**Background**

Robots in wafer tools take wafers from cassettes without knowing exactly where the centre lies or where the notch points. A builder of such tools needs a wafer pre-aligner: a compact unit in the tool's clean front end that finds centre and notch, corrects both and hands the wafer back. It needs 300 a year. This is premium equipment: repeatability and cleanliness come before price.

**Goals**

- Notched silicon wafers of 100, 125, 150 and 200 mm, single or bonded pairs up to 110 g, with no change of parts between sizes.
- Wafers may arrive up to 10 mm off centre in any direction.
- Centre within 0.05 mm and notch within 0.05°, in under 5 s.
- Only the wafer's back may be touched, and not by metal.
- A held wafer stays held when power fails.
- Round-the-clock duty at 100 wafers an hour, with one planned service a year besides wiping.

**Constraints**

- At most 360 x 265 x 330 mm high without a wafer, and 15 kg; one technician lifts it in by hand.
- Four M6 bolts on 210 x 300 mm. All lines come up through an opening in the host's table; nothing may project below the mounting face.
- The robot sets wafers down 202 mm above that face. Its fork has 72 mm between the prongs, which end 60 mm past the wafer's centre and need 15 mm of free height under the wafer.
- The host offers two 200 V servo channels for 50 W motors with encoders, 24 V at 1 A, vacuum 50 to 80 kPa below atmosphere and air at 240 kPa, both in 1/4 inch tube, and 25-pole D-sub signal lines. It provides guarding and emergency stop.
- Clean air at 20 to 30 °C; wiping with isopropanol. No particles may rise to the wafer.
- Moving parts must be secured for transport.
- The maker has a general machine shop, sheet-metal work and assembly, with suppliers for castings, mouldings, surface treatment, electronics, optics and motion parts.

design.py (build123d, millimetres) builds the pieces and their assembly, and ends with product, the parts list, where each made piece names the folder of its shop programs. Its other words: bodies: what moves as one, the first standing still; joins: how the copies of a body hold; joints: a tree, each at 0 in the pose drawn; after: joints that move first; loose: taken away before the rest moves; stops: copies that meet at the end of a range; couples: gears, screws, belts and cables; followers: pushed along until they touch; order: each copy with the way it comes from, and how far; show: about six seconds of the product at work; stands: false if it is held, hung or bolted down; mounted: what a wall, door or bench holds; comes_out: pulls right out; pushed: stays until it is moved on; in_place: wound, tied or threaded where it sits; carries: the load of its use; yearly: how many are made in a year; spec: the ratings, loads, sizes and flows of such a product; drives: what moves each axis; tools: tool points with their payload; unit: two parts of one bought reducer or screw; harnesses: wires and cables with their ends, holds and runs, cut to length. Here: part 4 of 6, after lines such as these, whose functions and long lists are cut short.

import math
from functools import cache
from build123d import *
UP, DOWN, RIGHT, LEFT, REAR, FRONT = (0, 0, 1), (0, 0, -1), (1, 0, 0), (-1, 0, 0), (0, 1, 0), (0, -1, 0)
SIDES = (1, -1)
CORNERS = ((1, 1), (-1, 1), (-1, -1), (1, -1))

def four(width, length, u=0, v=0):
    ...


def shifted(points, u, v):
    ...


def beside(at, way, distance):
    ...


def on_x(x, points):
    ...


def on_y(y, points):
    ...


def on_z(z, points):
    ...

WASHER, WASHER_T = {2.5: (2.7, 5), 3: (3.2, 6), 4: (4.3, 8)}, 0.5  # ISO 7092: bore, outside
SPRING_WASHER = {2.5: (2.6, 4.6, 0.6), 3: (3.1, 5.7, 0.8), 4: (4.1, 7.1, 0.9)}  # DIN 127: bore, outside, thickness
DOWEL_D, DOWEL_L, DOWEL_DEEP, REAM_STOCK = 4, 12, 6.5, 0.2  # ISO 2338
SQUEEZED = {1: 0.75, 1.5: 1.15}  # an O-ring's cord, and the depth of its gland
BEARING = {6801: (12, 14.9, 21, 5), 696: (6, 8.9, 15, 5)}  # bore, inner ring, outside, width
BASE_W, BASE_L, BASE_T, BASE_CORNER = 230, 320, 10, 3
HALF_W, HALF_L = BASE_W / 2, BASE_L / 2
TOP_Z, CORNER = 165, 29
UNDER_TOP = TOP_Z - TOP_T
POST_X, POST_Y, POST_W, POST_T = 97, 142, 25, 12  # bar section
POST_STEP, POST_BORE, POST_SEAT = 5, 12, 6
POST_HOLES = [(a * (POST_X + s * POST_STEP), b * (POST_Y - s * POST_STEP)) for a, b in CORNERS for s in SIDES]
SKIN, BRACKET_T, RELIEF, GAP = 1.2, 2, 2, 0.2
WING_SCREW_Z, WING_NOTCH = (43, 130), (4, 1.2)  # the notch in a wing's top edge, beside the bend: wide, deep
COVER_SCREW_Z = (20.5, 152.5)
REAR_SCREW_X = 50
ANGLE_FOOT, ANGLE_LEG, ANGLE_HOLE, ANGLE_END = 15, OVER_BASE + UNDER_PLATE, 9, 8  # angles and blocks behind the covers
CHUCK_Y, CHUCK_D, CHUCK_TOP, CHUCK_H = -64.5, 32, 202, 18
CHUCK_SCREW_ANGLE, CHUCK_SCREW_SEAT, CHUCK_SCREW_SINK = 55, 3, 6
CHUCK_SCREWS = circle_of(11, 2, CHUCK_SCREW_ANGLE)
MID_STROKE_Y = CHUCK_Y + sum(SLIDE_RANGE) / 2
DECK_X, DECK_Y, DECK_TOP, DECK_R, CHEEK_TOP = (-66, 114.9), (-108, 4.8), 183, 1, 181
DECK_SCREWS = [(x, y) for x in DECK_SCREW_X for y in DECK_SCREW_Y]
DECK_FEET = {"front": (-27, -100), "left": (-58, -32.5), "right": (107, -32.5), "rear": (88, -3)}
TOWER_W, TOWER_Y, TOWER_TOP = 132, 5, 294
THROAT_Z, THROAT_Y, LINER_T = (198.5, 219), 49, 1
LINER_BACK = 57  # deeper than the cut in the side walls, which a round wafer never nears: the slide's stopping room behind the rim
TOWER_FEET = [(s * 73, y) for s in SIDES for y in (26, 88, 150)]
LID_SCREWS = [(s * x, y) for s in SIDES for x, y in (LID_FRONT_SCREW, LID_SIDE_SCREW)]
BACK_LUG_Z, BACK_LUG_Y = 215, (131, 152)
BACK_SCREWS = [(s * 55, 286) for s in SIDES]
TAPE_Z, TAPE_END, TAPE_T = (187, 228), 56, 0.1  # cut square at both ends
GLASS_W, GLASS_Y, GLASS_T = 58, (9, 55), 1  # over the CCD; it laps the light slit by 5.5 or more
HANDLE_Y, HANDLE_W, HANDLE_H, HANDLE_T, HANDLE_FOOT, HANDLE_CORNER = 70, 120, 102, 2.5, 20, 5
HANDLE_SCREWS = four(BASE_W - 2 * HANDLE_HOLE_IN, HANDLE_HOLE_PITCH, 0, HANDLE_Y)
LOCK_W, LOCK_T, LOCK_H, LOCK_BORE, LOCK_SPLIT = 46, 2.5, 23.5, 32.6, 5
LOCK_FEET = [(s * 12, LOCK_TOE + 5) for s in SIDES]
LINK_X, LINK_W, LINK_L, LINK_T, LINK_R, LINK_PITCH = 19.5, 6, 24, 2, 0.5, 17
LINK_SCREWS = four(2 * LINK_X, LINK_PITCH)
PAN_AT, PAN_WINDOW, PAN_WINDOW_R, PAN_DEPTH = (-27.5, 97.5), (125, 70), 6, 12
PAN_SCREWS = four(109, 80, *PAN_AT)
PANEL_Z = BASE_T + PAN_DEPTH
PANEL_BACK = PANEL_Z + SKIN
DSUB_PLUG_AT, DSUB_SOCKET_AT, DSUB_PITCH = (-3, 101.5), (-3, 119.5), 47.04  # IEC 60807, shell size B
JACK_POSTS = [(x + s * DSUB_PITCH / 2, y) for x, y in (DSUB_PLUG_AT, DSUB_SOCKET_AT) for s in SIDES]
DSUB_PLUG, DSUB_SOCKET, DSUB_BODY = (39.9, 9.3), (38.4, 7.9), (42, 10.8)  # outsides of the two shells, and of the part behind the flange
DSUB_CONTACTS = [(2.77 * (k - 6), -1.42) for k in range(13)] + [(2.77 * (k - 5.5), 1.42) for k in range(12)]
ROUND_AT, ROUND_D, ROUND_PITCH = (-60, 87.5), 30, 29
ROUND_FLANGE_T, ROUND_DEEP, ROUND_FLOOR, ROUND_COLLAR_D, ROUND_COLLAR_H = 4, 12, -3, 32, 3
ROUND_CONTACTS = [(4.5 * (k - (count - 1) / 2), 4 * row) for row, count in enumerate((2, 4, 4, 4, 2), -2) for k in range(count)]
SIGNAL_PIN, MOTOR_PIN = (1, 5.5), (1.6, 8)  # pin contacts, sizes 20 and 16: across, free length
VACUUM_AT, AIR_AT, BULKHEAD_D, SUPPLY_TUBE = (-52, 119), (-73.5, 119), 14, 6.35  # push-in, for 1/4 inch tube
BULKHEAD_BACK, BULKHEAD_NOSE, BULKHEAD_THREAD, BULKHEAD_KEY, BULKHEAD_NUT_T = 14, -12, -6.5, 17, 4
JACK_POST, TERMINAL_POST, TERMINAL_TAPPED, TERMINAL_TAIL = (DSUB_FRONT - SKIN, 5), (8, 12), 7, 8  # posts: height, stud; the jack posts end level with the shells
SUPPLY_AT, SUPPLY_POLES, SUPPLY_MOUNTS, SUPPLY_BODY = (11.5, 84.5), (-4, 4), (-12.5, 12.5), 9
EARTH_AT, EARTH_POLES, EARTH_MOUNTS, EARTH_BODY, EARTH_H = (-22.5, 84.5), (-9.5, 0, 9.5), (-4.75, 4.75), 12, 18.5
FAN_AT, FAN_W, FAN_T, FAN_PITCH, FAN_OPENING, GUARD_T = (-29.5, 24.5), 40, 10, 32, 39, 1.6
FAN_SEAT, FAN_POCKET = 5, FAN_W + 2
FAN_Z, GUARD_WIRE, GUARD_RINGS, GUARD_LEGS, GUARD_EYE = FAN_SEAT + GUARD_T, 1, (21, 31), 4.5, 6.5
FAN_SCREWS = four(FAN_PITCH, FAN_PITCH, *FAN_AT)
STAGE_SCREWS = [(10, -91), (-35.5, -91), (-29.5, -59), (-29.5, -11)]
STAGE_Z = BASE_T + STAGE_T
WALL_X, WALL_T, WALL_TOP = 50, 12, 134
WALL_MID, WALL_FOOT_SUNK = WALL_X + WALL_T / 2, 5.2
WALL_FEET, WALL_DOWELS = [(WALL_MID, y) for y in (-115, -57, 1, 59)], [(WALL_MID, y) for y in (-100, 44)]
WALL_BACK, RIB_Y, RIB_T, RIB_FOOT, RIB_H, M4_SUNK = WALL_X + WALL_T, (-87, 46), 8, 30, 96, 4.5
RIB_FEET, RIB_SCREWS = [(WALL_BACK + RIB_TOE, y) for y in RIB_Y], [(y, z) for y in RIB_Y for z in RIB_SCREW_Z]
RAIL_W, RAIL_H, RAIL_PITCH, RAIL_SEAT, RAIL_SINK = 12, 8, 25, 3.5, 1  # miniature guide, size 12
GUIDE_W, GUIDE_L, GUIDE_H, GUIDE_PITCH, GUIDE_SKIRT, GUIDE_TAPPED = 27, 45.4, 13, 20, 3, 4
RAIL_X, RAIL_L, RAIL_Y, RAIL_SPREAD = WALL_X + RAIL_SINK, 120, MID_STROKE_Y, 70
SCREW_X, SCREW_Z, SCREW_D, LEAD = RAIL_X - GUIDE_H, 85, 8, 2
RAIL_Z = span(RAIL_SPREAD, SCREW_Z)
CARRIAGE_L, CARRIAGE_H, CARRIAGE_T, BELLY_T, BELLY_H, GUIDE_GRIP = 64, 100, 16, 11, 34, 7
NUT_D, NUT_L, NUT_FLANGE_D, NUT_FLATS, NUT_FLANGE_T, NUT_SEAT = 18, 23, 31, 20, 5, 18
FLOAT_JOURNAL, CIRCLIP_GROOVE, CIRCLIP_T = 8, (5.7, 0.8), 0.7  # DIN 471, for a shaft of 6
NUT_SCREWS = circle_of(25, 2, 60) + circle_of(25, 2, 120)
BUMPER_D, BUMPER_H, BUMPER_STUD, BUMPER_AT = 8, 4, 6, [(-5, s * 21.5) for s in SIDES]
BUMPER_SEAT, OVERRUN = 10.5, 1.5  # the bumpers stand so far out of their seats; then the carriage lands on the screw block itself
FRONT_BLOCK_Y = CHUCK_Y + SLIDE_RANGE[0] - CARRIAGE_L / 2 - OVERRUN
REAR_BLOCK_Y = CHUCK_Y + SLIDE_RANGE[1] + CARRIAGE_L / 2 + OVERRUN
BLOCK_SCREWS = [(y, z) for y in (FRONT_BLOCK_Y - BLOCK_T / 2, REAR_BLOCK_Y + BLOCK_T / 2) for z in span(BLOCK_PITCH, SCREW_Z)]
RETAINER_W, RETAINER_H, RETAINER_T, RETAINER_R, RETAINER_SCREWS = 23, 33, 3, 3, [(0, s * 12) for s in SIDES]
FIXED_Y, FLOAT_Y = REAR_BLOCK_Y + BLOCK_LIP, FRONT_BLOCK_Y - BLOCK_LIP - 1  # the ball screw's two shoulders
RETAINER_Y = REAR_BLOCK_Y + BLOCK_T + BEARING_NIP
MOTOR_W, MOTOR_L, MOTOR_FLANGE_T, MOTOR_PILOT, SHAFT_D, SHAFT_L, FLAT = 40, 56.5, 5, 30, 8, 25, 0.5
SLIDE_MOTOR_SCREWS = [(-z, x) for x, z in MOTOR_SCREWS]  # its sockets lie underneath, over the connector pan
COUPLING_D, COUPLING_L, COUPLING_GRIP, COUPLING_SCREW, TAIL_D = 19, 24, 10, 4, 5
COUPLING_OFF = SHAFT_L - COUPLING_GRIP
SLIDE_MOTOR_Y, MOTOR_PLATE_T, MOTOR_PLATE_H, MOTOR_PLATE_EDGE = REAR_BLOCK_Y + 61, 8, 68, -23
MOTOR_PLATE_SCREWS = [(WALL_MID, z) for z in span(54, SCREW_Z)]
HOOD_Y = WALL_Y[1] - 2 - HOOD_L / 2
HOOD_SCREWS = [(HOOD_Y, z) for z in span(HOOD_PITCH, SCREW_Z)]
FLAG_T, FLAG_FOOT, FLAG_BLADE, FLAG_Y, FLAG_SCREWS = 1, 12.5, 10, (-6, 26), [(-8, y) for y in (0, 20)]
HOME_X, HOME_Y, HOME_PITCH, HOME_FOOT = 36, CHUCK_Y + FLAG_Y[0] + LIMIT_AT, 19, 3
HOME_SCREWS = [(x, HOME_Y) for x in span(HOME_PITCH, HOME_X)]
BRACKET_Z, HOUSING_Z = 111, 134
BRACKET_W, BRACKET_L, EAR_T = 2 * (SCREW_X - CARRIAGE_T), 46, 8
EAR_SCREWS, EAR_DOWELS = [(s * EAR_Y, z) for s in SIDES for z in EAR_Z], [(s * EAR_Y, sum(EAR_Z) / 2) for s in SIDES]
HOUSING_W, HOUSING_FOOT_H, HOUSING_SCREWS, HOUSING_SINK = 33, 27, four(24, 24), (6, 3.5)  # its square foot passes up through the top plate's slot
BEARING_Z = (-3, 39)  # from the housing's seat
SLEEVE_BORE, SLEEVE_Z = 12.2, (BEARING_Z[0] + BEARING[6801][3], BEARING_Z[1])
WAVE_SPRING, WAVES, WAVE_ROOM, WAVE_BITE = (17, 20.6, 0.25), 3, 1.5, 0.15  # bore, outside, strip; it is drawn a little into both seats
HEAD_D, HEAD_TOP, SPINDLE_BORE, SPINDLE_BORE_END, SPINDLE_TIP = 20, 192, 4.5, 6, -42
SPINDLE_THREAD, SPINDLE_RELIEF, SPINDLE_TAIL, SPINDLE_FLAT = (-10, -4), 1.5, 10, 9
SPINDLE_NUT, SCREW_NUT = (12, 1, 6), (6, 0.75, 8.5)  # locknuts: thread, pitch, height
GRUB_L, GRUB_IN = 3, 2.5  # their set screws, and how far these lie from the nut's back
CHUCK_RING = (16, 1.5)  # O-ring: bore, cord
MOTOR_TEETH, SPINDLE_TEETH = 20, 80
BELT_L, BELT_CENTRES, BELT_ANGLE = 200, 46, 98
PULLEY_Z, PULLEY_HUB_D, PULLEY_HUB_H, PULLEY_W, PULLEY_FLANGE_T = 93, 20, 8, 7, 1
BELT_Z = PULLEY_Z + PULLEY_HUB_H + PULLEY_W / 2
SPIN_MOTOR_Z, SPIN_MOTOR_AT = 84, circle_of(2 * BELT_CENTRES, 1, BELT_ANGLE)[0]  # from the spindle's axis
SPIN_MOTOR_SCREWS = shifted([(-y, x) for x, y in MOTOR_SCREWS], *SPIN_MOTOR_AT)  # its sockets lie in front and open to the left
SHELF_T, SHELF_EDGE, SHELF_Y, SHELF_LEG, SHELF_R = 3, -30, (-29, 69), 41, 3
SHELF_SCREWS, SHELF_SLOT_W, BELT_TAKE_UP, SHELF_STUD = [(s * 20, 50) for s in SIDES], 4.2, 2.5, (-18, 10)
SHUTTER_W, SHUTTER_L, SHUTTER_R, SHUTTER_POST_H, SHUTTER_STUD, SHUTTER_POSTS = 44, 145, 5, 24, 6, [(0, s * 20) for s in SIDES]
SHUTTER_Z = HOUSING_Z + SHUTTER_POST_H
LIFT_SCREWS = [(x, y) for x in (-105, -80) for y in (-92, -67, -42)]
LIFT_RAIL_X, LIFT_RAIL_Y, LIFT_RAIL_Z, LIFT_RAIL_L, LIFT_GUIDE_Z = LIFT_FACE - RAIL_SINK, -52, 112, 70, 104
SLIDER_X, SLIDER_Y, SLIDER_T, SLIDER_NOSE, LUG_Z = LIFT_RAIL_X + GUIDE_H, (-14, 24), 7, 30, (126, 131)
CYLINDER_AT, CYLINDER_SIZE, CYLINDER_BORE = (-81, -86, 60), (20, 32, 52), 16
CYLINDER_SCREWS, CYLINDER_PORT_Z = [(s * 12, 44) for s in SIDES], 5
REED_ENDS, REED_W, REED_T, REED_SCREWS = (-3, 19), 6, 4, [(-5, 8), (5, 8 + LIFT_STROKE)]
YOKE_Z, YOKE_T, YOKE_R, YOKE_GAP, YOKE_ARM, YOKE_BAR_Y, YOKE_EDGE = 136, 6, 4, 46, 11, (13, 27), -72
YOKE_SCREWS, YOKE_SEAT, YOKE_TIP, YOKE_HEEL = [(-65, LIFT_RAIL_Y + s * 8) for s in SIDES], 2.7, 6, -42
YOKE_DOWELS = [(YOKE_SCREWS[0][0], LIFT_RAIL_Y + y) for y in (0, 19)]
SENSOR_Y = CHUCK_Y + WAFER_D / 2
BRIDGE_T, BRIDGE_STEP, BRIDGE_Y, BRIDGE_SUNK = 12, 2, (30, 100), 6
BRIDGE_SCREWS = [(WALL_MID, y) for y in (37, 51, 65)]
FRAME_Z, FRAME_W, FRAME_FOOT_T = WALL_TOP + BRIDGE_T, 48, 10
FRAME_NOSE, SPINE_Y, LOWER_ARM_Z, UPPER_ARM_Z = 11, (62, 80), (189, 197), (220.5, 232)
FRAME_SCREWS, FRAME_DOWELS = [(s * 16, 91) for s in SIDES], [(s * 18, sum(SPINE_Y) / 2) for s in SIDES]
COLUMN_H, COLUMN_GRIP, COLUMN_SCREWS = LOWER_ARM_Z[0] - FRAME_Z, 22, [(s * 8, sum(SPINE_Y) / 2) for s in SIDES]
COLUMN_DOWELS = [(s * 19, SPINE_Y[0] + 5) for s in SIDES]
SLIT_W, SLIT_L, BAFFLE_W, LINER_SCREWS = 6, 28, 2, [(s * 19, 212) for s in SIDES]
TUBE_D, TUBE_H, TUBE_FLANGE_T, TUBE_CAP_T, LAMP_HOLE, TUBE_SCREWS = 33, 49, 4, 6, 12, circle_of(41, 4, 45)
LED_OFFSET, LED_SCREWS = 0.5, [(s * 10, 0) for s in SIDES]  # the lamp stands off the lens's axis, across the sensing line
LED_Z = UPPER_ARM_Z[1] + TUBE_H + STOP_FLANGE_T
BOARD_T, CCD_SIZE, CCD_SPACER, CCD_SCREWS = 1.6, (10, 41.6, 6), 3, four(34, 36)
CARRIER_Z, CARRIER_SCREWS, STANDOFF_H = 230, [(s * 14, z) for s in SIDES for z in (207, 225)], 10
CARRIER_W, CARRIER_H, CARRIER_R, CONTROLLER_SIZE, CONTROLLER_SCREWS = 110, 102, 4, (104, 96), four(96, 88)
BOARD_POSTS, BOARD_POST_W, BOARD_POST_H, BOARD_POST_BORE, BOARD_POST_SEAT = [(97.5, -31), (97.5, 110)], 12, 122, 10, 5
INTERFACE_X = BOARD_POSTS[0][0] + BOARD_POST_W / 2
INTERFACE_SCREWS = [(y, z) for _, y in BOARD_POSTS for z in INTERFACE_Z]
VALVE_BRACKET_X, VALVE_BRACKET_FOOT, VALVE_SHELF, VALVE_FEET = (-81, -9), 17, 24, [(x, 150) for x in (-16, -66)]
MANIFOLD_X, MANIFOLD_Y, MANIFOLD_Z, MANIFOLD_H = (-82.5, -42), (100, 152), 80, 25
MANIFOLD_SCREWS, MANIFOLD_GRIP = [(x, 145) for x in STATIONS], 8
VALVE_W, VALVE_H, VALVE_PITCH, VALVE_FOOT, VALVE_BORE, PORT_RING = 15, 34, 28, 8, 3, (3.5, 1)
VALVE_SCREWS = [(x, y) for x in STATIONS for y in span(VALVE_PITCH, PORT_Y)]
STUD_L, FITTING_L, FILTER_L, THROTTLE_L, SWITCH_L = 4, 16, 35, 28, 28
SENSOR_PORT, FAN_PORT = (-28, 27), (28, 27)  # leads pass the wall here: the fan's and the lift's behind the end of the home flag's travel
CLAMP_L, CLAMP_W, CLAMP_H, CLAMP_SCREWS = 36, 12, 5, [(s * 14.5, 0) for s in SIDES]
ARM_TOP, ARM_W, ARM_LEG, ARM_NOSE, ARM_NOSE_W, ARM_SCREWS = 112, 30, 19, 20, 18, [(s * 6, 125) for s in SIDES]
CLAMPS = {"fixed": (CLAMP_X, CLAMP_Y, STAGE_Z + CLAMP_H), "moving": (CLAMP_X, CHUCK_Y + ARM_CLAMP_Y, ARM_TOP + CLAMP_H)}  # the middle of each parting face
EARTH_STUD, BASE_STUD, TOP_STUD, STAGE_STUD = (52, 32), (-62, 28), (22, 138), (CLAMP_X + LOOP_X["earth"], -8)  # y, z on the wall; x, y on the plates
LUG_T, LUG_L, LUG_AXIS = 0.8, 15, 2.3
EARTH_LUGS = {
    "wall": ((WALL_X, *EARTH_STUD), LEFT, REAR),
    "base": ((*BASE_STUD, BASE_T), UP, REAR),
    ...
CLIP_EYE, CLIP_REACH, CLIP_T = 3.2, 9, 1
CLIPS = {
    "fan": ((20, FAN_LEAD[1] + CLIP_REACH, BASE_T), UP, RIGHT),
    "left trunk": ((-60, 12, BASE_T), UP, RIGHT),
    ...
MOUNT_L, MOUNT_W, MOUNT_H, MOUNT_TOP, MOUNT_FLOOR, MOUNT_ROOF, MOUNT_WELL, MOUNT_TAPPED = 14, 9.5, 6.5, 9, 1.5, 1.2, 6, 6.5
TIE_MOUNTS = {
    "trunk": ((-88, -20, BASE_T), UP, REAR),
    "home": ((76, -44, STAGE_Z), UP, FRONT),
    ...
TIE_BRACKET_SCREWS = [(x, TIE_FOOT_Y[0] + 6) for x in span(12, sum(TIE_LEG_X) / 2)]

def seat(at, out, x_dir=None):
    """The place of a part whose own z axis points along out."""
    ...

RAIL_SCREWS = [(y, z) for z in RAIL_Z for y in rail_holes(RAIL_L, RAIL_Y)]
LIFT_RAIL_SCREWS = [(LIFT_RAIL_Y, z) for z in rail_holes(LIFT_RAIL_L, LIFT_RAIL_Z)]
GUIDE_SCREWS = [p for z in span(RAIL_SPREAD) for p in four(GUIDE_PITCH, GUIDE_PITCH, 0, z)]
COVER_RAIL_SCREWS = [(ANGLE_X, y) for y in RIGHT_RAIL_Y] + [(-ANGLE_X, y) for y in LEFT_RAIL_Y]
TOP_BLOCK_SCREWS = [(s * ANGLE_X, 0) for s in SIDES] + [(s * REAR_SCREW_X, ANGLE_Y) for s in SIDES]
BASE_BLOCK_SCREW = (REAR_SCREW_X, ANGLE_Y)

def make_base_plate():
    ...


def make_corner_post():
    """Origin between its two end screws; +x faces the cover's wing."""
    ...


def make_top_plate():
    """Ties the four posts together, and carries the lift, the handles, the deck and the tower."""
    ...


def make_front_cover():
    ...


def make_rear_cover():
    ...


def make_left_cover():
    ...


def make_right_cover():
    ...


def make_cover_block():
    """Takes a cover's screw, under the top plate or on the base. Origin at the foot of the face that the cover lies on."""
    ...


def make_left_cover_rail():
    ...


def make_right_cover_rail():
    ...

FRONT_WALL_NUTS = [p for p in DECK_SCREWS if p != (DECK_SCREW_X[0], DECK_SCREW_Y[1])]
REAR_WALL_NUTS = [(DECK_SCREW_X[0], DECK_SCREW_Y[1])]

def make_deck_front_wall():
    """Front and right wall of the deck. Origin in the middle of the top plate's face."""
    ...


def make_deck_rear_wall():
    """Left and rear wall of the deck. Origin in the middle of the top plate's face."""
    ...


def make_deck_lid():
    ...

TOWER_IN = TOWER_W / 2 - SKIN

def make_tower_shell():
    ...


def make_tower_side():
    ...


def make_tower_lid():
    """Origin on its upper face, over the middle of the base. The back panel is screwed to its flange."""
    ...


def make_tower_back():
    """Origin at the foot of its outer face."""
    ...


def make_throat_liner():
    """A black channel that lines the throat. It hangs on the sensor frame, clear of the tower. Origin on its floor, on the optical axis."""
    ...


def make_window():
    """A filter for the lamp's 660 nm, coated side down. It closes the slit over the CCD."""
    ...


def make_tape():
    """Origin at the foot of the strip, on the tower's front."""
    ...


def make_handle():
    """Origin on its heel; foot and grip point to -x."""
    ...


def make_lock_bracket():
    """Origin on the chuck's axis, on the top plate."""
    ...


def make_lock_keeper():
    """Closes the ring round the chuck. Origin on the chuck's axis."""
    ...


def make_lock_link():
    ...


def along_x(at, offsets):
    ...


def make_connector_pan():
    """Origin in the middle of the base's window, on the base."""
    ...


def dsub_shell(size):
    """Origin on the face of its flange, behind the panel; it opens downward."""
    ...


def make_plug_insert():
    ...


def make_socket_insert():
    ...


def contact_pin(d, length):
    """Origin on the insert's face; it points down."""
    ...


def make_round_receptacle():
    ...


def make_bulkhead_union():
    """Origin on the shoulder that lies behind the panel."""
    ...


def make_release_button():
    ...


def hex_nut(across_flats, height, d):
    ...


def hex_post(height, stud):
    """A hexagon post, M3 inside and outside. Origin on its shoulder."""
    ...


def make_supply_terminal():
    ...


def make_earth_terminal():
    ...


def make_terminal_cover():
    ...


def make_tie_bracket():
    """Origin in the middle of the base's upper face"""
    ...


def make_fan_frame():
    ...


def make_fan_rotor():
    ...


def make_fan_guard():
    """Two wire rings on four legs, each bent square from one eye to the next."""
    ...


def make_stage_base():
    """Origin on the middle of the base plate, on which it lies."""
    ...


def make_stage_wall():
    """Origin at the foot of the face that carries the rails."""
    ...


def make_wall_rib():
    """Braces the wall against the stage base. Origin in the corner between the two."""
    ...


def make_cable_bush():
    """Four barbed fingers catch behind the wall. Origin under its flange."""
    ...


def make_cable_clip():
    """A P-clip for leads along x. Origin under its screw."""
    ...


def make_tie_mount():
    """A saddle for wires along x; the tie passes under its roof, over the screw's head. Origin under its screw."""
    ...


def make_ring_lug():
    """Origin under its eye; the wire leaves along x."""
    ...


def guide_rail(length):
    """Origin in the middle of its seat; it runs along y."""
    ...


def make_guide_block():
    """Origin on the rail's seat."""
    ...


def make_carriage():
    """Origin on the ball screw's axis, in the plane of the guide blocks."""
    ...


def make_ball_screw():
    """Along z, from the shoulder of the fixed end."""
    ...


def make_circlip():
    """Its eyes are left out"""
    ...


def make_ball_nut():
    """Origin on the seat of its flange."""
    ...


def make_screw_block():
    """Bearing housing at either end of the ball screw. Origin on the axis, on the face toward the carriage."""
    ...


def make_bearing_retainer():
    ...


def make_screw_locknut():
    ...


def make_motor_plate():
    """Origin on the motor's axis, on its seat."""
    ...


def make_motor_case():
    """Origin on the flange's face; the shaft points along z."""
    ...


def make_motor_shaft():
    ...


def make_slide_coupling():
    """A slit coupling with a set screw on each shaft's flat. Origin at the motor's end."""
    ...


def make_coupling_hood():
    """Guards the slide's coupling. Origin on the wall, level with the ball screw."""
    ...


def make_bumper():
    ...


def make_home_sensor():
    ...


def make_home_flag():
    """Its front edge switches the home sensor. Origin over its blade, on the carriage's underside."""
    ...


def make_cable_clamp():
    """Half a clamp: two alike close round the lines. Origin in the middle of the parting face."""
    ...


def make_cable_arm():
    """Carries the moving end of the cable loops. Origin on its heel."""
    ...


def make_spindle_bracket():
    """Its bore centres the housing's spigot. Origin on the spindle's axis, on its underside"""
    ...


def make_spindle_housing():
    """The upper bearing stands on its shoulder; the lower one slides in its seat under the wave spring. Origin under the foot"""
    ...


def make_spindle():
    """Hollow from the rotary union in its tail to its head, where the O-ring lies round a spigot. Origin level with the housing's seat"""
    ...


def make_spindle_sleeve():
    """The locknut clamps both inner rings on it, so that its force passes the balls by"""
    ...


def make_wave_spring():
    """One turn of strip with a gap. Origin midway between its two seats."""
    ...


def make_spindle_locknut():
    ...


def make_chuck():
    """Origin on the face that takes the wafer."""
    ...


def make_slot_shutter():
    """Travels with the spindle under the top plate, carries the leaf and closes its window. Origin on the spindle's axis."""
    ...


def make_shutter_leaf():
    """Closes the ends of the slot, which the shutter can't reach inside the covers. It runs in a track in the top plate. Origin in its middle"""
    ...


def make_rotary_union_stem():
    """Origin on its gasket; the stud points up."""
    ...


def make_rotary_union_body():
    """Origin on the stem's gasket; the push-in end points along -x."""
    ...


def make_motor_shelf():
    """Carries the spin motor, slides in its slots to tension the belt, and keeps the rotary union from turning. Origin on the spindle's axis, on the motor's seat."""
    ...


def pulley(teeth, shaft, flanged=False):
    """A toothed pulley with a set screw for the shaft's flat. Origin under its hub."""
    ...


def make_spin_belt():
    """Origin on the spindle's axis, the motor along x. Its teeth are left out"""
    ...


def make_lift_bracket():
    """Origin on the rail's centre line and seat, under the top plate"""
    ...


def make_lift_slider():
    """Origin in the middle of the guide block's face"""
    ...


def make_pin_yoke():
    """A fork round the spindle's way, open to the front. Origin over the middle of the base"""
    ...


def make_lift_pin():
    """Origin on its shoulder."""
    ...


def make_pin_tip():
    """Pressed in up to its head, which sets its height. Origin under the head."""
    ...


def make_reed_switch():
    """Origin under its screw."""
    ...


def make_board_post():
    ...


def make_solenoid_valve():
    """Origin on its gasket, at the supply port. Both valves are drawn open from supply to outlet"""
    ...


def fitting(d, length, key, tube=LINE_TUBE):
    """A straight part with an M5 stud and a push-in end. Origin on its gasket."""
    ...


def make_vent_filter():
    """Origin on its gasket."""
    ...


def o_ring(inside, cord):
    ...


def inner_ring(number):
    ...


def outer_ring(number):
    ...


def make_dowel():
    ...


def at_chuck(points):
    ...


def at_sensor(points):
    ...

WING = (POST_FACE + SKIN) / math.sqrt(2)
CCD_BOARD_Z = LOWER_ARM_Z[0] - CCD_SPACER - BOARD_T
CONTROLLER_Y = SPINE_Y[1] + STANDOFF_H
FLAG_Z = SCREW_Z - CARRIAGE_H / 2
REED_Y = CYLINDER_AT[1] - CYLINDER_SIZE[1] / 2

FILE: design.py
REEDS = shifted(REED_SCREWS, CYLINDER_AT[0], CYLINDER_AT[2])
SET_SCREW_L = 6
SET_SCREW_OFF = (COUPLING_OFF + COUPLING_SCREW, COUPLING_OFF + COUPLING_L - COUPLING_SCREW)
SIDE_NAMES = {"right": 1, "left": -1}
WING_NAMES = dict(zip(("rear right wing", "rear left wing", "front left wing", "front right wing"), CORNERS))


def on_washers(name, d, length, z, points, out=UP):
    """Upright cap screws, each on a plain washer and a spring washer."""
    return {
        f"{name} washers": (f"Washer M{d}", on_z(z, points), out),
        f"{name} spring washers": (f"Spring washer M{d}", on_z(z + out[2] * WASHER_T, points), out),
        name: (f"Cap screw M{d}x{length}", on_z(z + out[2] * (WASHER_T + SPRING_WASHER[d][2]), points), out),
    }


# Medium threadlocker goes on every screw of carriage, spindle, ball screw and lift, and on the lift pins' studs.
FIXINGS = {
    # connector pan and fan
    "pan nuts": ("Hardened clinch nut M3", on_z(PANEL_BACK, along_x(SUPPLY_AT, SUPPLY_MOUNTS)), UP),
    "jack posts": ("Jack post", on_z(PANEL_Z, JACK_POSTS), DOWN),
    "receptacle": ("Pan screw M3x6", on_z(PANEL_Z, four(ROUND_PITCH, ROUND_PITCH, *ROUND_AT)), DOWN),
    "supply terminal": ("Pan screw M3x12", on_z(PANEL_Z - SUPPLY_BODY, along_x(SUPPLY_AT, SUPPLY_MOUNTS[:1])), DOWN),
    "terminal post": ("Terminal post", on_z(PANEL_Z - SUPPLY_BODY, along_x(SUPPLY_AT, SUPPLY_MOUNTS[1:])), DOWN),
    "supply poles": ("Pan screw M3x6", on_z(PANEL_Z - SUPPLY_BODY, along_x(SUPPLY_AT, SUPPLY_POLES)), DOWN),
    "earth terminal": ("Pan screw M3x6", on_z(PANEL_BACK, along_x(EARTH_AT, EARTH_MOUNTS)), UP),
    "earth poles": ("Pan screw M3x6", on_z(PANEL_Z - EARTH_BODY, along_x(EARTH_AT, EARTH_POLES)), DOWN),
    "pan": ("Cap screw M4x10", on_z(BASE_T + SKIN, PAN_SCREWS), UP),
    "fan": ("Cap screw M3x18", on_z(FAN_Z + FAN_T + GUARD_T, FAN_SCREWS), UP),
    "base earth washer": ("Toothed washer", on_z(BASE_T, [BASE_STUD]), UP),
    "base earth stud": ("Cap screw M4x6", on_z(BASE_T + 2 * LUG_T, [BASE_STUD]), UP),
    # slide
    "wall": ("Cap screw M5x16", on_z(BASE_T + WALL_FOOT_SUNK, WALL_FEET), DOWN),
    "stage": ("Cap screw M4x12", on_z(STAGE_Z - M4_SUNK, STAGE_SCREWS), UP),
    "wall dowels": ("Dowel", on_z(STAGE_Z - DOWEL_L / 2, WALL_DOWELS), UP),
    "rib feet": ("Cap screw M4x12", on_z(BASE_T + M4_SUNK, RIB_FEET), DOWN),
    "ribs": ("Cap screw M4x16", on_x(WALL_X + M4_SUNK, RIB_SCREWS), LEFT),
    "wall earth washer": ("Toothed washer", on_x(WALL_X, [EARTH_STUD]), LEFT),
    "wall earth stud": ("Cap screw M4x12", on_x(WALL_X - 2 * LUG_T, [EARTH_STUD]), LEFT),
    "screw locknut": ("Locking screw", [(SCREW_X - SCREW_NUT[0] / 2 - GRUB_L, RETAINER_Y + SCREW_NUT[2] - GRUB_IN, SCREW_Z)], LEFT),
    "rails": ("Cap screw M3x10", on_x(RAIL_X - RAIL_SEAT, RAIL_SCREWS), LEFT),
    "ball nut": ("Cap screw M3x10", on_y(CHUCK_Y + NUT_SEAT + NUT_FLANGE_T, shifted(NUT_SCREWS, SCREW_X, SCREW_Z)), REAR),
    "flag washers": ("Washer M3", on_z(FLAG_Z - FLAG_T, shifted(FLAG_SCREWS, HOME_X, CHUCK_Y)), DOWN),
    "flag": ("Hexagon bolt M3x6", on_z(FLAG_Z - FLAG_T - WASHER_T, shifted(FLAG_SCREWS, HOME_X, CHUCK_Y)), DOWN),  # a spanner reaches them under the fitted carriage
    "carriage": ("Cap screw M3x10", on_x(SCREW_X - GUIDE_GRIP, shifted(GUIDE_SCREWS, CHUCK_Y, SCREW_Z)), LEFT),
    "front bumpers": ("Bumper", on_y(FRONT_BLOCK_Y + OVERRUN - BUMPER_H, shifted(BUMPER_AT, SCREW_X, SCREW_Z)), REAR),
    "rear bumpers": ("Bumper", on_y(REAR_BLOCK_Y - OVERRUN + BUMPER_H, shifted(BUMPER_AT, SCREW_X, SCREW_Z)), FRONT),
    "screw blocks": ("Cap screw M4x20", on_x(WALL_BACK, BLOCK_SCREWS), RIGHT),
    "retainer": ("Cap screw M3x10", on_y(RETAINER_Y + RETAINER_T, shifted(RETAINER_SCREWS, SCREW_X, SCREW_Z)), REAR),  # 0.45 N m
    "motor plate": ("Cap screw M4x16", on_y(SLIDE_MOTOR_Y, MOTOR_PLATE_SCREWS), REAR),

    "slide motor": ("Cap screw M4x12", on_y(SLIDE_MOTOR_Y + MOTOR_FLANGE_T, shifted(SLIDE_MOTOR_SCREWS, SCREW_X, SCREW_Z)), REAR),
    "slide coupling": ("Set screw M3x6", [(SCREW_X + FLAT - d / 2 - SET_SCREW_L, SLIDE_MOTOR_Y - off, SCREW_Z) for d, off in zip((SHAFT_D, TAIL_D), SET_SCREW_OFF)], LEFT),
    "hood": ("Cap screw M3x8", on_x(WALL_X - SKIN, HOOD_SCREWS), LEFT),
    "home sensor": ("Cap screw M3x10", on_z(STAGE_Z + HOME_FOOT, HOME_SCREWS), UP),
    # spindle
    "carriage dowels": ("Dowel", on_x((BRACKET_W + DOWEL_L) / 2, shifted(EAR_DOWELS, CHUCK_Y, 0)), LEFT),
    "spindle bracket": ("Cap screw M4x16", on_x(BRACKET_W / 2 - EAR_T, shifted(EAR_SCREWS, CHUCK_Y, 0)), LEFT),
    "housing": ("Cap screw M3x30", on_z(HOUSING_Z + HOUSING_FOOT_H - HOUSING_SINK[1], at_chuck(HOUSING_SCREWS)), UP),
    "shutter posts": ("Shutter post", on_z(HOUSING_Z, at_chuck(SHUTTER_POSTS)), UP),
    "shutter": ("Button screw M3x6", on_z(SHUTTER_Z + SKIN, at_chuck(SHUTTER_POSTS)), UP),
    "spindle locknut": ("Locking screw", [(0, CHUCK_Y - SPINDLE_NUT[0] / 2 - GRUB_L, HOUSING_Z + BEARING_Z[0] - SPINDLE_NUT[2] + GRUB_IN)], FRONT),  # the nut: 4 N m
    "spindle pulley": ("Set screw M3x6", [(FLAT - SPINDLE_TAIL / 2 - SET_SCREW_L, CHUCK_Y, PULLEY_Z + PULLEY_HUB_H / 2)], LEFT),
    "motor shelf nuts": ("Clinch nut M4", on_z(SPIN_MOTOR_Z + SHELF_T, at_chuck([*SPIN_MOTOR_SCREWS, SHELF_STUD])), UP),
    "spin motor": ("Cap screw M4x12", on_z(SPIN_MOTOR_Z - MOTOR_FLANGE_T, at_chuck(SPIN_MOTOR_SCREWS)), DOWN),
    "motor pulley": ("Set screw M3x6", on_z(PULLEY_Z + PULLEY_HUB_H / 2, shifted([SPIN_MOTOR_AT], 0, CHUCK_Y + FLAT - SHAFT_D / 2 - SET_SCREW_L)), FRONT),
    "shelf earth washer": ("Toothed washer", on_z(SPIN_MOTOR_Z, at_chuck([SHELF_STUD])), DOWN),
    "shelf earth stud": ("Cap screw M4x8", on_z(SPIN_MOTOR_Z - 2 * LUG_T, at_chuck([SHELF_STUD])), DOWN),
    "motor shelf washers": ("Washer M4", on_x(BRACKET_W / 2 - SHELF_T, shifted(SHELF_SCREWS, CHUCK_Y, 0)), LEFT),
    "motor shelf": ("Cap screw M4x12", on_x(BRACKET_W / 2 - SHELF_T - WASHER_T, shifted(SHELF_SCREWS, CHUCK_Y, 0)), LEFT),
    "arm nuts": ("Clinch nut M3", on_z(ARM_TOP - BRACKET_T, shifted(CLAMP_SCREWS, *CLAMPS["moving"][:2])), DOWN),
    "cable arm": ("Cap screw M3x8", on_x(-BRACKET_W / 2 - BRACKET_T, shifted(ARM_SCREWS, CHUCK_Y, 0)), LEFT),
    "chuck": ("Chuck screw", on_z(CHUCK_TOP - CHUCK_SCREW_SEAT, at_chuck(CHUCK_SCREWS)), UP),
    # pin lift
    "lift rail": ("Cap screw M3x10", on_x(LIFT_RAIL_X + RAIL_SEAT, LIFT_RAIL_SCREWS), RIGHT),
    "slider": ("Cap screw M3x10", on_x(SLIDER_X + SLIDER_T, four(GUIDE_PITCH, GUIDE_PITCH, LIFT_RAIL_Y, LIFT_GUIDE_Z)), RIGHT),
    "cylinder": ("Cap screw M4x30", on_x(CYLINDER_AT[0] + CYLINDER_SIZE[0] / 2, shifted(CYLINDER_SCREWS, *CYLINDER_AT[1:])), RIGHT),
    "reed switches": ("Cap screw M2.5x8", on_y(REED_Y - REED_T, REEDS), FRONT),
    "yoke dowels": ("Dowel", on_z(YOKE_Z - DOWEL_L / 2, YOKE_DOWELS), UP),
    "yoke": ("Cap screw M3x10", on_z(YOKE_Z + YOKE_SEAT, YOKE_SCREWS), UP),
    "lift": ("Truss screw M4x12", on_z(TOP_Z, LIFT_SCREWS), UP),  # tightened once the pins stand centred in their holes
    # sensor and boards
    "bridge": ("Cap screw M5x16", on_z(FRAME_Z - BRIDGE_SUNK, BRIDGE_SCREWS), UP),
    "column dowels": ("Dowel", on_z(FRAME_Z - DOWEL_L / 2, COLUMN_DOWELS), UP),
    "sensor column": ("Cap screw M5x20", on_z(FRAME_Z + FRAME_FOOT_T, FRAME_SCREWS), UP),
    "frame dowels": ("Dowel", on_z(LOWER_ARM_Z[0] - DOWEL_L / 2, FRAME_DOWELS), UP),
    "sensor frame": ("Cap screw M4x30", on_z(LOWER_ARM_Z[0] - COLUMN_GRIP, COLUMN_SCREWS), DOWN),
    "light tube": ("Cap screw M3x10", on_z(UPPER_ARM_Z[1] + TUBE_FLANGE_T, at_sensor(TUBE_SCREWS)), UP),
    "LED board": ("Cap screw M2.5x10", on_z(LED_Z + BOARD_T, at_sensor(LED_SCREWS)), UP),
    "CCD spacers": ("Spacer", on_z(LOWER_ARM_Z[0], at_sensor(CCD_SCREWS)), DOWN),
    "CCD board": ("Cap screw M2.5x8", on_z(CCD_BOARD_Z, at_sensor(CCD_SCREWS)), DOWN),
    "liner": ("Truss screw M3x6", on_y(LINER_BACK, LINER_SCREWS), FRONT),
    "standoffs": ("Standoff", on_y(SPINE_Y[1], shifted(CONTROLLER_SCREWS, 0, CARRIER_Z)), REAR),
    "carrier": ("Cap screw M4x10", on_y(SPINE_Y[1] + BRACKET_T, CARRIER_SCREWS), REAR),
    "controller": ("Pan screw M3x6", on_y(CONTROLLER_Y + BOARD_T, shifted(CONTROLLER_SCREWS, 0, CARRIER_Z)), REAR),
    "board posts": ("Cap screw M4x20", on_z(BOARD_POST_SEAT, BOARD_POSTS), DOWN),
    "interface": ("Pan screw M3x6", on_x(INTERFACE_X + BOARD_T, INTERFACE_SCREWS), RIGHT),
    # valves
    "shelf nuts": ("Clinch nut M4", on_z(MANIFOLD_Z - BRACKET_T, MANIFOLD_SCREWS), DOWN),
    "bracket nut": ("Clinch nut M4", [(-REAR_SCREW_X, HALF_L - BRACKET_T, COVER_SCREW_Z[0])], FRONT),
    "valve bracket": ("Cap screw M4x10", on_z(BASE_T + BRACKET_T, VALVE_FEET), UP),
    "manifold": ("Cap screw M4x12", on_z(MANIFOLD_Z + MANIFOLD_GRIP, MANIFOLD_SCREWS), UP),
    "valves": ("Cap screw M2.5x12", on_z(MANIFOLD_Z + MANIFOLD_H + VALVE_FOOT, VALVE_SCREWS), UP),
    # frame and covers
    "posts": ("Cap screw M5x16", on_z(POST_SEAT, POST_HOLES), DOWN),
    **{f"{name} rail nut": ("Clinch nut M4", [(s * (HALF_W - BRACKET_T), 0, COVER_SCREW_Z[0])], (-s, 0, 0)) for name, s in SIDE_NAMES.items()},
    "cover rails": ("Cap screw M4x10", on_z(BASE_T + BRACKET_T, COVER_RAIL_SCREWS), UP),
    **on_washers("base block", 3, 25, BASE_T + ANGLE_LEG, [BASE_BLOCK_SCREW]),
    **on_washers("top blocks", 3, 25, UNDER_TOP - ANGLE_LEG, TOP_BLOCK_SCREWS, DOWN),  # their tips just show in the top plate
    "top earth washer": ("Toothed washer", on_z(TOP_Z, [TOP_STUD]), UP),
    "top earth stud": ("Cap screw M4x6", on_z(TOP_Z + 2 * LUG_T, [TOP_STUD]), UP),
    "top plate": ("Truss screw M4x12", on_z(TOP_Z, POST_HOLES), UP),
    **{f"{name} cover": ("Truss screw M4x6", [(s * (HALF_W + SKIN), 0, z) for z in COVER_SCREW_Z], (s, 0, 0)) for name, s in SIDE_NAMES.items()},
    "rear cover": ("Truss screw M4x6", [(s * REAR_SCREW_X, HALF_L + SKIN, z) for s in SIDES for z in COVER_SCREW_Z], REAR),
    **{name: ("Truss screw M4x6", [(a * (POST_X + WING), b * (POST_Y + WING), z) for z in WING_SCREW_Z], (a, b, 0)) for name, (a, b) in WING_NAMES.items()},
    # deck and tower
    "deck front nuts": ("Clinch nut M4", on_z(DECK_TOP - 2 * SKIN, FRONT_WALL_NUTS), DOWN),
    "deck rear nuts": ("Clinch nut M4", on_z(DECK_TOP - 2 * SKIN, REAR_WALL_NUTS), DOWN),
    "deck walls": ("Cap screw M3x6", on_z(TOP_Z + SKIN, DECK_FEET.values()), UP),
    "deck lid": ("Truss screw M4x6", on_z(DECK_TOP, DECK_SCREWS), UP),
    "shell nuts": ("Clinch nut M3", on_z(TOWER_TOP - 2 * SKIN, LID_SCREWS), DOWN),
    "lid nuts": ("Clinch nut M3", on_y(HALF_L - 2 * SKIN, BACK_SCREWS), FRONT),
    **{f"{name} lug nuts": ("Clinch nut M3", [(s * (TOWER_IN - SKIN), y, BACK_LUG_Z) for y in BACK_LUG_Y], (-s, 0, 0)) for name, s in SIDE_NAMES.items()},
    **on_washers("tower", 3, 8, TOP_Z + SKIN, TOWER_FEET),
    "tower lid": ("Truss screw M3x6", on_z(TOWER_TOP, LID_SCREWS), UP),
    "tower back": ("Truss screw M3x6", on_y(HALF_L, BACK_SCREWS), REAR),
    **{f"{name} lug": ("Truss screw M3x6", [(s * TOWER_W / 2, y, BACK_LUG_Z) for y in BACK_LUG_Y], (s, 0, 0)) for name, s in SIDE_NAMES.items()},
    # handles and shipping lock
    "handles": ("Truss screw M4x8", on_z(TOP_Z + HANDLE_T, HANDLE_SCREWS), UP),
    **on_washers("link", 2.5, 6, TOP_Z + LOCK_H + LINK_T, at_chuck(LINK_SCREWS)),
    **on_washers("lock", 4, 8, TOP_Z + LOCK_T, at_chuck(LOCK_FEET)),  # they end inside the top plate: the shutter runs under them
    # wiring
    "stage earth washer": ("Toothed washer", on_z(STAGE_Z, [STAGE_STUD]), UP),
    "stage earth stud": ("Cap screw M4x8", on_z(STAGE_Z + 2 * LUG_T, [STAGE_STUD]), UP),
    "tie bracket": ("Cap screw M3x8", on_z(BASE_T + BRACKET_T, TIE_BRACKET_SCREWS), UP),
    **{f"{name} clamp": ("Button screw M3x16", on_z(z + CLAMP_H, shifted(CLAMP_SCREWS, x, y)), UP) for name, (x, y, z) in CLAMPS.items()},
    **{f"{name} clip": ("Cap screw M3x8", [beside(at, out, 2 * CLIP_T)], out) for name, (at, out, _) in CLIPS.items()},
    **{f"{name} mount": ("Pan screw M3x6", [beside(at, out, MOUNT_FLOOR)], out) for name, (at, out, _) in TIE_MOUNTS.items()},
}


MOTORS = {"spin": seat((*at_chuck([SPIN_MOTOR_AT])[0], SPIN_MOTOR_Z), UP, REAR), "slide": seat((SCREW_X, SLIDE_MOTOR_Y, SCREW_Z), FRONT, UP)}


def places(piece):
    return [seat(at, out) for kind, points, out in FIXINGS.values() if kind == piece for at in points]


def copies(piece, count, first=1):
    return [f"{piece}-{first + k}" for k in range(count)]


def fixing(*names):
    """The copies that make up these fastenings."""
    found, used = {}, {}
    for name, (piece, points, _) in FIXINGS.items():
        found[name] = copies(piece, len(points), used.get(piece, 0) + 1)
        used[piece] = used.get(piece, 0) + len(points)
    return [copy for name in names for copy in found[name]]


if __name__ == "__main__":
    corner_post, cover_block, handle, lock_link = make_corner_post(), make_cover_block(), make_handle(), make_lock_link()
    union, button, bulkhead_nut, jack_post = make_bulkhead_union(), make_release_button(), hex_nut(BULKHEAD_KEY, BULKHEAD_NUT_T, BULKHEAD_D), hex_post(*JACK_POST)
    signal_pin, motor_pin = contact_pin(*SIGNAL_PIN), contact_pin(*MOTOR_PIN)
    slide_rail, screw_block, bumper, cable_clamp = guide_rail(RAIL_L), make_screw_block(), make_bumper(), make_cable_clamp()
    motor_case, motor_shaft, cable_bush, ring_lug = make_motor_case(), make_motor_shaft(), make_cable_bush(), make_ring_lug()
    wall_rib, vent_filter, shutter_post = make_wall_rib(), make_vent_filter(), hex_post(SHUTTER_POST_H, SHUTTER_STUD)
    cable_clip, tie_mount = make_cable_clip(), make_tie_mount()
    lift_pin, pin_tip, reed_switch, fan_guard = make_lift_pin(), make_pin_tip(), make_reed_switch(), make_fan_guard()
    dowel, board_post, valve, inlet = make_dowel(), make_board_post(), make_solenoid_valve(), fitting(11.5, FITTING_L, 10, SUPPLY_TUBE)

    on_top, on_housing, on_cylinder = Pos(0, 0, TOP_Z), Pos(0, CHUCK_Y, HOUSING_Z), Pos(*CYLINDER_AT)
    shafts = [MOTORS["spin"], seat((SCREW_X, SLIDE_MOTOR_Y, SCREW_Z), FRONT, RIGHT)]
    *fixed_bearings, floating_bearing = [seat((SCREW_X, y, SCREW_Z), REAR, RIGHT) for y in (FIXED_Y, FIXED_Y + BEARING[696][3], FLOAT_Y - BEARING[696][3])]
    top_blocks = [((s * HALF_W, 0), (s, 0, 0)) for s in SIDES] + [((s * REAR_SCREW_X, HALF_L), REAR) for s in SIDES]

    assembly = Compound(children=[
        Pos(0, 0, 0) * make_base_plate(),  # Base plate-1
        *[seat((a * POST_X, b * POST_Y, BASE_T), UP, (a, b, 0)) * corner_post for a, b in CORNERS],  # Corner post
        Pos(0, 0, UNDER_TOP) * make_top_plate(),  # Top plate-1
        Pos(0, -HALF_L, 0) * make_front_cover(),  # Front cover-1
        Pos(0, HALF_L, 0) * Rot(0, 0, 180) * make_rear_cover(),  # Rear cover-1
        Pos(-HALF_W, 0, 0) * make_left_cover(),  # Left cover-1
        Pos(HALF_W, 0, 0) * make_right_cover(),  # Right cover-1
        Pos(-HALF_W, 0, BASE_T) * make_left_cover_rail(),  # Left cover rail-1
        Pos(HALF_W, 0, BASE_T) * make_right_cover_rail(),  # Right cover rail-1
        *[seat((*at, UNDER_TOP - ANGLE_LEG), UP, out) * cover_block for at, out in top_blocks],  # Cover block
        seat((REAR_SCREW_X, HALF_L, BASE_T), UP, REAR) * cover_block,  # Cover block-5
        on_top * make_deck_front_wall(),  # Deck front wall-1
        on_top * make_deck_rear_wall(),  # Deck rear wall-1
        Pos(0, 0, DECK_TOP - SKIN) * make_deck_lid(),  # Deck lid-1
        on_top * make_tower_shell(),  # Tower shell-1
        on_top * make_tower_side(),  # Tower side-1
        Pos(0, 0, TOWER_TOP) * make_tower_lid(),  # Tower lid-1
        Pos(0, HALF_L, TOP_Z) * make_tower_back(),  # Tower back-1
        Pos(0, SENSOR_Y, THROAT_Z[0]) * make_throat_liner(),  # Throat liner-1
        Pos(0, sum(GLASS_Y) / 2, THROAT_Z[0]) * make_window(),  # Window-1
        Pos(0, TOWER_Y, TAPE_Z[0]) * make_tape(),  # Tape-1
        *[seat((s * HALF_W, HANDLE_Y, TOP_Z), UP, (s, 0, 0)) * handle for s in SIDES],  # Handle
        Pos(0, CHUCK_Y, TOP_Z) * make_lock_bracket(),  # Lock bracket-1
        Pos(0, CHUCK_Y, TOP_Z + LOCK_H - LOCK_T) * make_lock_keeper(),  # Lock keeper-1
        *[Pos(s * LINK_X, CHUCK_Y, TOP_Z + LOCK_H) * lock_link for s in SIDES],  # Lock link

        Pos(*PAN_AT, BASE_T) * make_connector_pan(),  # Connector pan-1
        Pos(*DSUB_PLUG_AT, PANEL_BACK) * dsub_shell(DSUB_PLUG),  # Signal connector-1
        Pos(*DSUB_PLUG_AT, PANEL_BACK) * make_plug_insert(),  # Signal insert-1
        *[Pos(*at, PANEL_BACK) * signal_pin for at in shifted(DSUB_CONTACTS, *DSUB_PLUG_AT)],  # Signal contact
        Pos(*DSUB_SOCKET_AT, PANEL_BACK) * dsub_shell(DSUB_SOCKET),  # Encoder connector-1
        Pos(*DSUB_SOCKET_AT, PANEL_BACK) * make_socket_insert(),  # Encoder insert-1
        Pos(*ROUND_AT, PANEL_BACK) * make_round_receptacle(),  # Motor connector-1

        *[Pos(*at, PANEL_BACK + ROUND_FLOOR) * motor_pin for at in shifted(ROUND_CONTACTS, *ROUND_AT)],  # Motor contact
        *[Pos(*at, PANEL_BACK) * union for at in (VACUUM_AT, AIR_AT)],  # Bulkhead union
        *[Pos(*at, PANEL_BACK) * button for at in (VACUUM_AT, AIR_AT)],  # Release button
        *[seat((*at, PANEL_Z), DOWN, RIGHT) * bulkhead_nut for at in (VACUUM_AT, AIR_AT)],  # Bulkhead nut
        Pos(*SUPPLY_AT, PANEL_Z) * make_supply_terminal(),  # Supply terminal-1
        Pos(*EARTH_AT, PANEL_Z) * make_earth_terminal(),  # Earth terminal-1
        Pos(*EARTH_AT, PANEL_Z) * make_terminal_cover(),  # Terminal cover-1
        *[place * jack_post for place in places("Jack post")],  # Jack post
        *[place * hex_post(*TERMINAL_POST) for place in places("Terminal post")],  # Terminal post
        *[seat((*FAN_AT, z), out, RIGHT) * fan_guard for z, out in ((FAN_SEAT, UP), (FAN_Z + FAN_T + GUARD_T, DOWN))],  # Fan guard
        Pos(*FAN_AT, FAN_Z) * make_fan_frame(),  # Fan frame-1
        Pos(*FAN_AT, FAN_Z) * make_fan_rotor(),  # Fan rotor-1

        Pos(0, 0, BASE_T) * make_stage_base(),  # Stage base-1
        Pos(WALL_X, 0, STAGE_Z) * make_stage_wall(),  # Stage wall-1
        *[Pos(WALL_BACK, y, STAGE_Z) * wall_rib for y in RIB_Y],  # Wall rib
        *[seat((WALL_X, *at), LEFT) * cable_bush for at in (SENSOR_PORT, FAN_PORT)],  # Cable bush
        *[seat(*place) * cable_clip for place in CLIPS.values()],  # Cable clip
        *[seat(*place) * tie_mount for place in TIE_MOUNTS.values()],  # Tie mount
        *[seat(*place) * Pos(0, 0, LUG_T) * ring_lug for place in EARTH_LUGS.values()],  # Earth lug
        Pos(0, 0, BASE_T) * make_tie_bracket(),  # Tie bracket-1
        *[seat((RAIL_X, RAIL_Y, z), LEFT, UP) * slide_rail for z in RAIL_Z],  # Slide rail
        *[seat((RAIL_X, CHUCK_Y, z), LEFT, UP) * make_guide_block() for z in RAIL_Z],  # Slide block
        Pos(SCREW_X, CHUCK_Y, SCREW_Z) * make_carriage(),  # Carriage-1
        fixed_bearings[0] * make_ball_screw(),  # Ball screw-1
        seat((SCREW_X, CHUCK_Y + NUT_SEAT, SCREW_Z), REAR, RIGHT) * make_ball_nut(),  # Ball nut-1
        Pos(SCREW_X, REAR_BLOCK_Y, SCREW_Z) * screw_block,  # Screw block-1
        Pos(SCREW_X, FRONT_BLOCK_Y, SCREW_Z) * Rot(180, 0, 0) * screw_block,  # Screw block-2
        *[place * inner_ring(696) for place in fixed_bearings],  # Fixed bearing inner
        *[place * outer_ring(696) for place in fixed_bearings],  # Fixed bearing outer
        floating_bearing * inner_ring(696),  # Screw bearing inner-1
        floating_bearing * outer_ring(696),  # Screw bearing outer-1
        floating_bearing * Pos(0, 0, -CIRCLIP_T) * make_circlip(),  # Circlip-1
        seat((SCREW_X, RETAINER_Y, SCREW_Z), REAR, RIGHT) * make_bearing_retainer(),  # Bearing retainer-1
        seat((SCREW_X, RETAINER_Y, SCREW_Z), REAR, DOWN) * make_screw_locknut(),  # Screw locknut-1
        Pos(SCREW_X, SLIDE_MOTOR_Y, SCREW_Z) * make_motor_plate(),  # Motor plate-1
        *[place * motor_case for place in MOTORS.values()],  # Motor case
        *[place * motor_shaft for place in shafts],  # Motor shaft
        shafts[1] * Pos(0, 0, COUPLING_OFF) * make_slide_coupling(),  # Slide coupling-1
        seat((WALL_X, HOOD_Y, SCREW_Z), LEFT, UP) * make_coupling_hood(),  # Coupling hood-1
        *[place * bumper for place in places("Bumper")],  # Bumper
        Pos(HOME_X, HOME_Y, STAGE_Z) * make_home_sensor(),  # Home sensor-1
        Pos(HOME_X, CHUCK_Y, FLAG_Z) * make_home_flag(),  # Home flag-1
        *[seat(at, out, RIGHT) * cable_clamp for at in CLAMPS.values() for out in (UP, DOWN)],  # Cable clamp
        Pos(-BRACKET_W / 2, CHUCK_Y, ARM_TOP) * make_cable_arm(),  # Cable arm-1

        Pos(0, CHUCK_Y, SPIN_MOTOR_Z) * make_motor_shelf(),  # Motor shelf-1
        shafts[0] * Pos(0, 0, PULLEY_Z - SPIN_MOTOR_Z) * pulley(MOTOR_TEETH, SHAFT_D, flanged=True),  # Motor pulley-1
        Pos(0, CHUCK_Y, PULLEY_Z) * pulley(SPINDLE_TEETH, SPINDLE_TAIL),  # Spindle pulley-1
        Pos(0, CHUCK_Y, BELT_Z) * Rot(0, 0, BELT_ANGLE) * make_spin_belt(),  # Spin belt-1
        Pos(0, CHUCK_Y, BRACKET_Z) * make_spindle_bracket(),  # Spindle bracket-1
        on_housing * make_spindle_housing(),  # Spindle housing-1
        on_housing * make_spindle(),  # Spindle-1
        *[on_housing * Pos(0, 0, z) * inner_ring(6801) for z in BEARING_Z],  # Spindle bearing inner
        *[on_housing * Pos(0, 0, z) * outer_ring(6801) for z in BEARING_Z],  # Spindle bearing outer
        on_housing * Pos(0, 0, SLEEVE_Z[0]) * make_spindle_sleeve(),  # Spindle sleeve-1
        on_housing * Pos(0, 0, SLEEVE_Z[0] + WAVE_ROOM / 2) * make_wave_spring(),  # Wave spring-1
        on_housing * seat((0, 0, BEARING_Z[0]), DOWN, RIGHT) * make_spindle_locknut(),  # Spindle locknut-1
        on_housing * Pos(0, 0, SPINDLE_TIP) * make_rotary_union_stem(),  # Rotary union stem-1
        on_housing * Pos(0, 0, SPINDLE_TIP) * make_rotary_union_body(),  # Rotary union body-1
        Pos(0, CHUCK_Y, HEAD_TOP - SQUEEZED[CHUCK_RING[1]] / 2) * o_ring(*CHUCK_RING),  # O-ring-1
        Pos(0, CHUCK_Y, SHUTTER_Z) * make_slot_shutter(),  # Slot shutter-1
        Pos(0, MID_STROKE_Y, SHUTTER_Z + SKIN) * make_shutter_leaf(),  # Shutter leaf-1
        Pos(0, CHUCK_Y, CHUCK_TOP) * make_chuck(),  # Chuck-1

        Pos(LIFT_RAIL_X, LIFT_RAIL_Y, UNDER_TOP) * make_lift_bracket(),  # Lift bracket-1
        seat((LIFT_RAIL_X, LIFT_RAIL_Y, LIFT_RAIL_Z), RIGHT, REAR) * guide_rail(LIFT_RAIL_L),  # Lift rail-1
        seat((LIFT_RAIL_X, LIFT_RAIL_Y, LIFT_GUIDE_Z), RIGHT, REAR) * make_guide_block(),  # Lift block-1
        Pos(SLIDER_X, LIFT_RAIL_Y, LIFT_GUIDE_Z) * make_lift_slider(),  # Lift slider-1
        Pos(0, 0, YOKE_Z) * make_pin_yoke(),  # Pin yoke-1
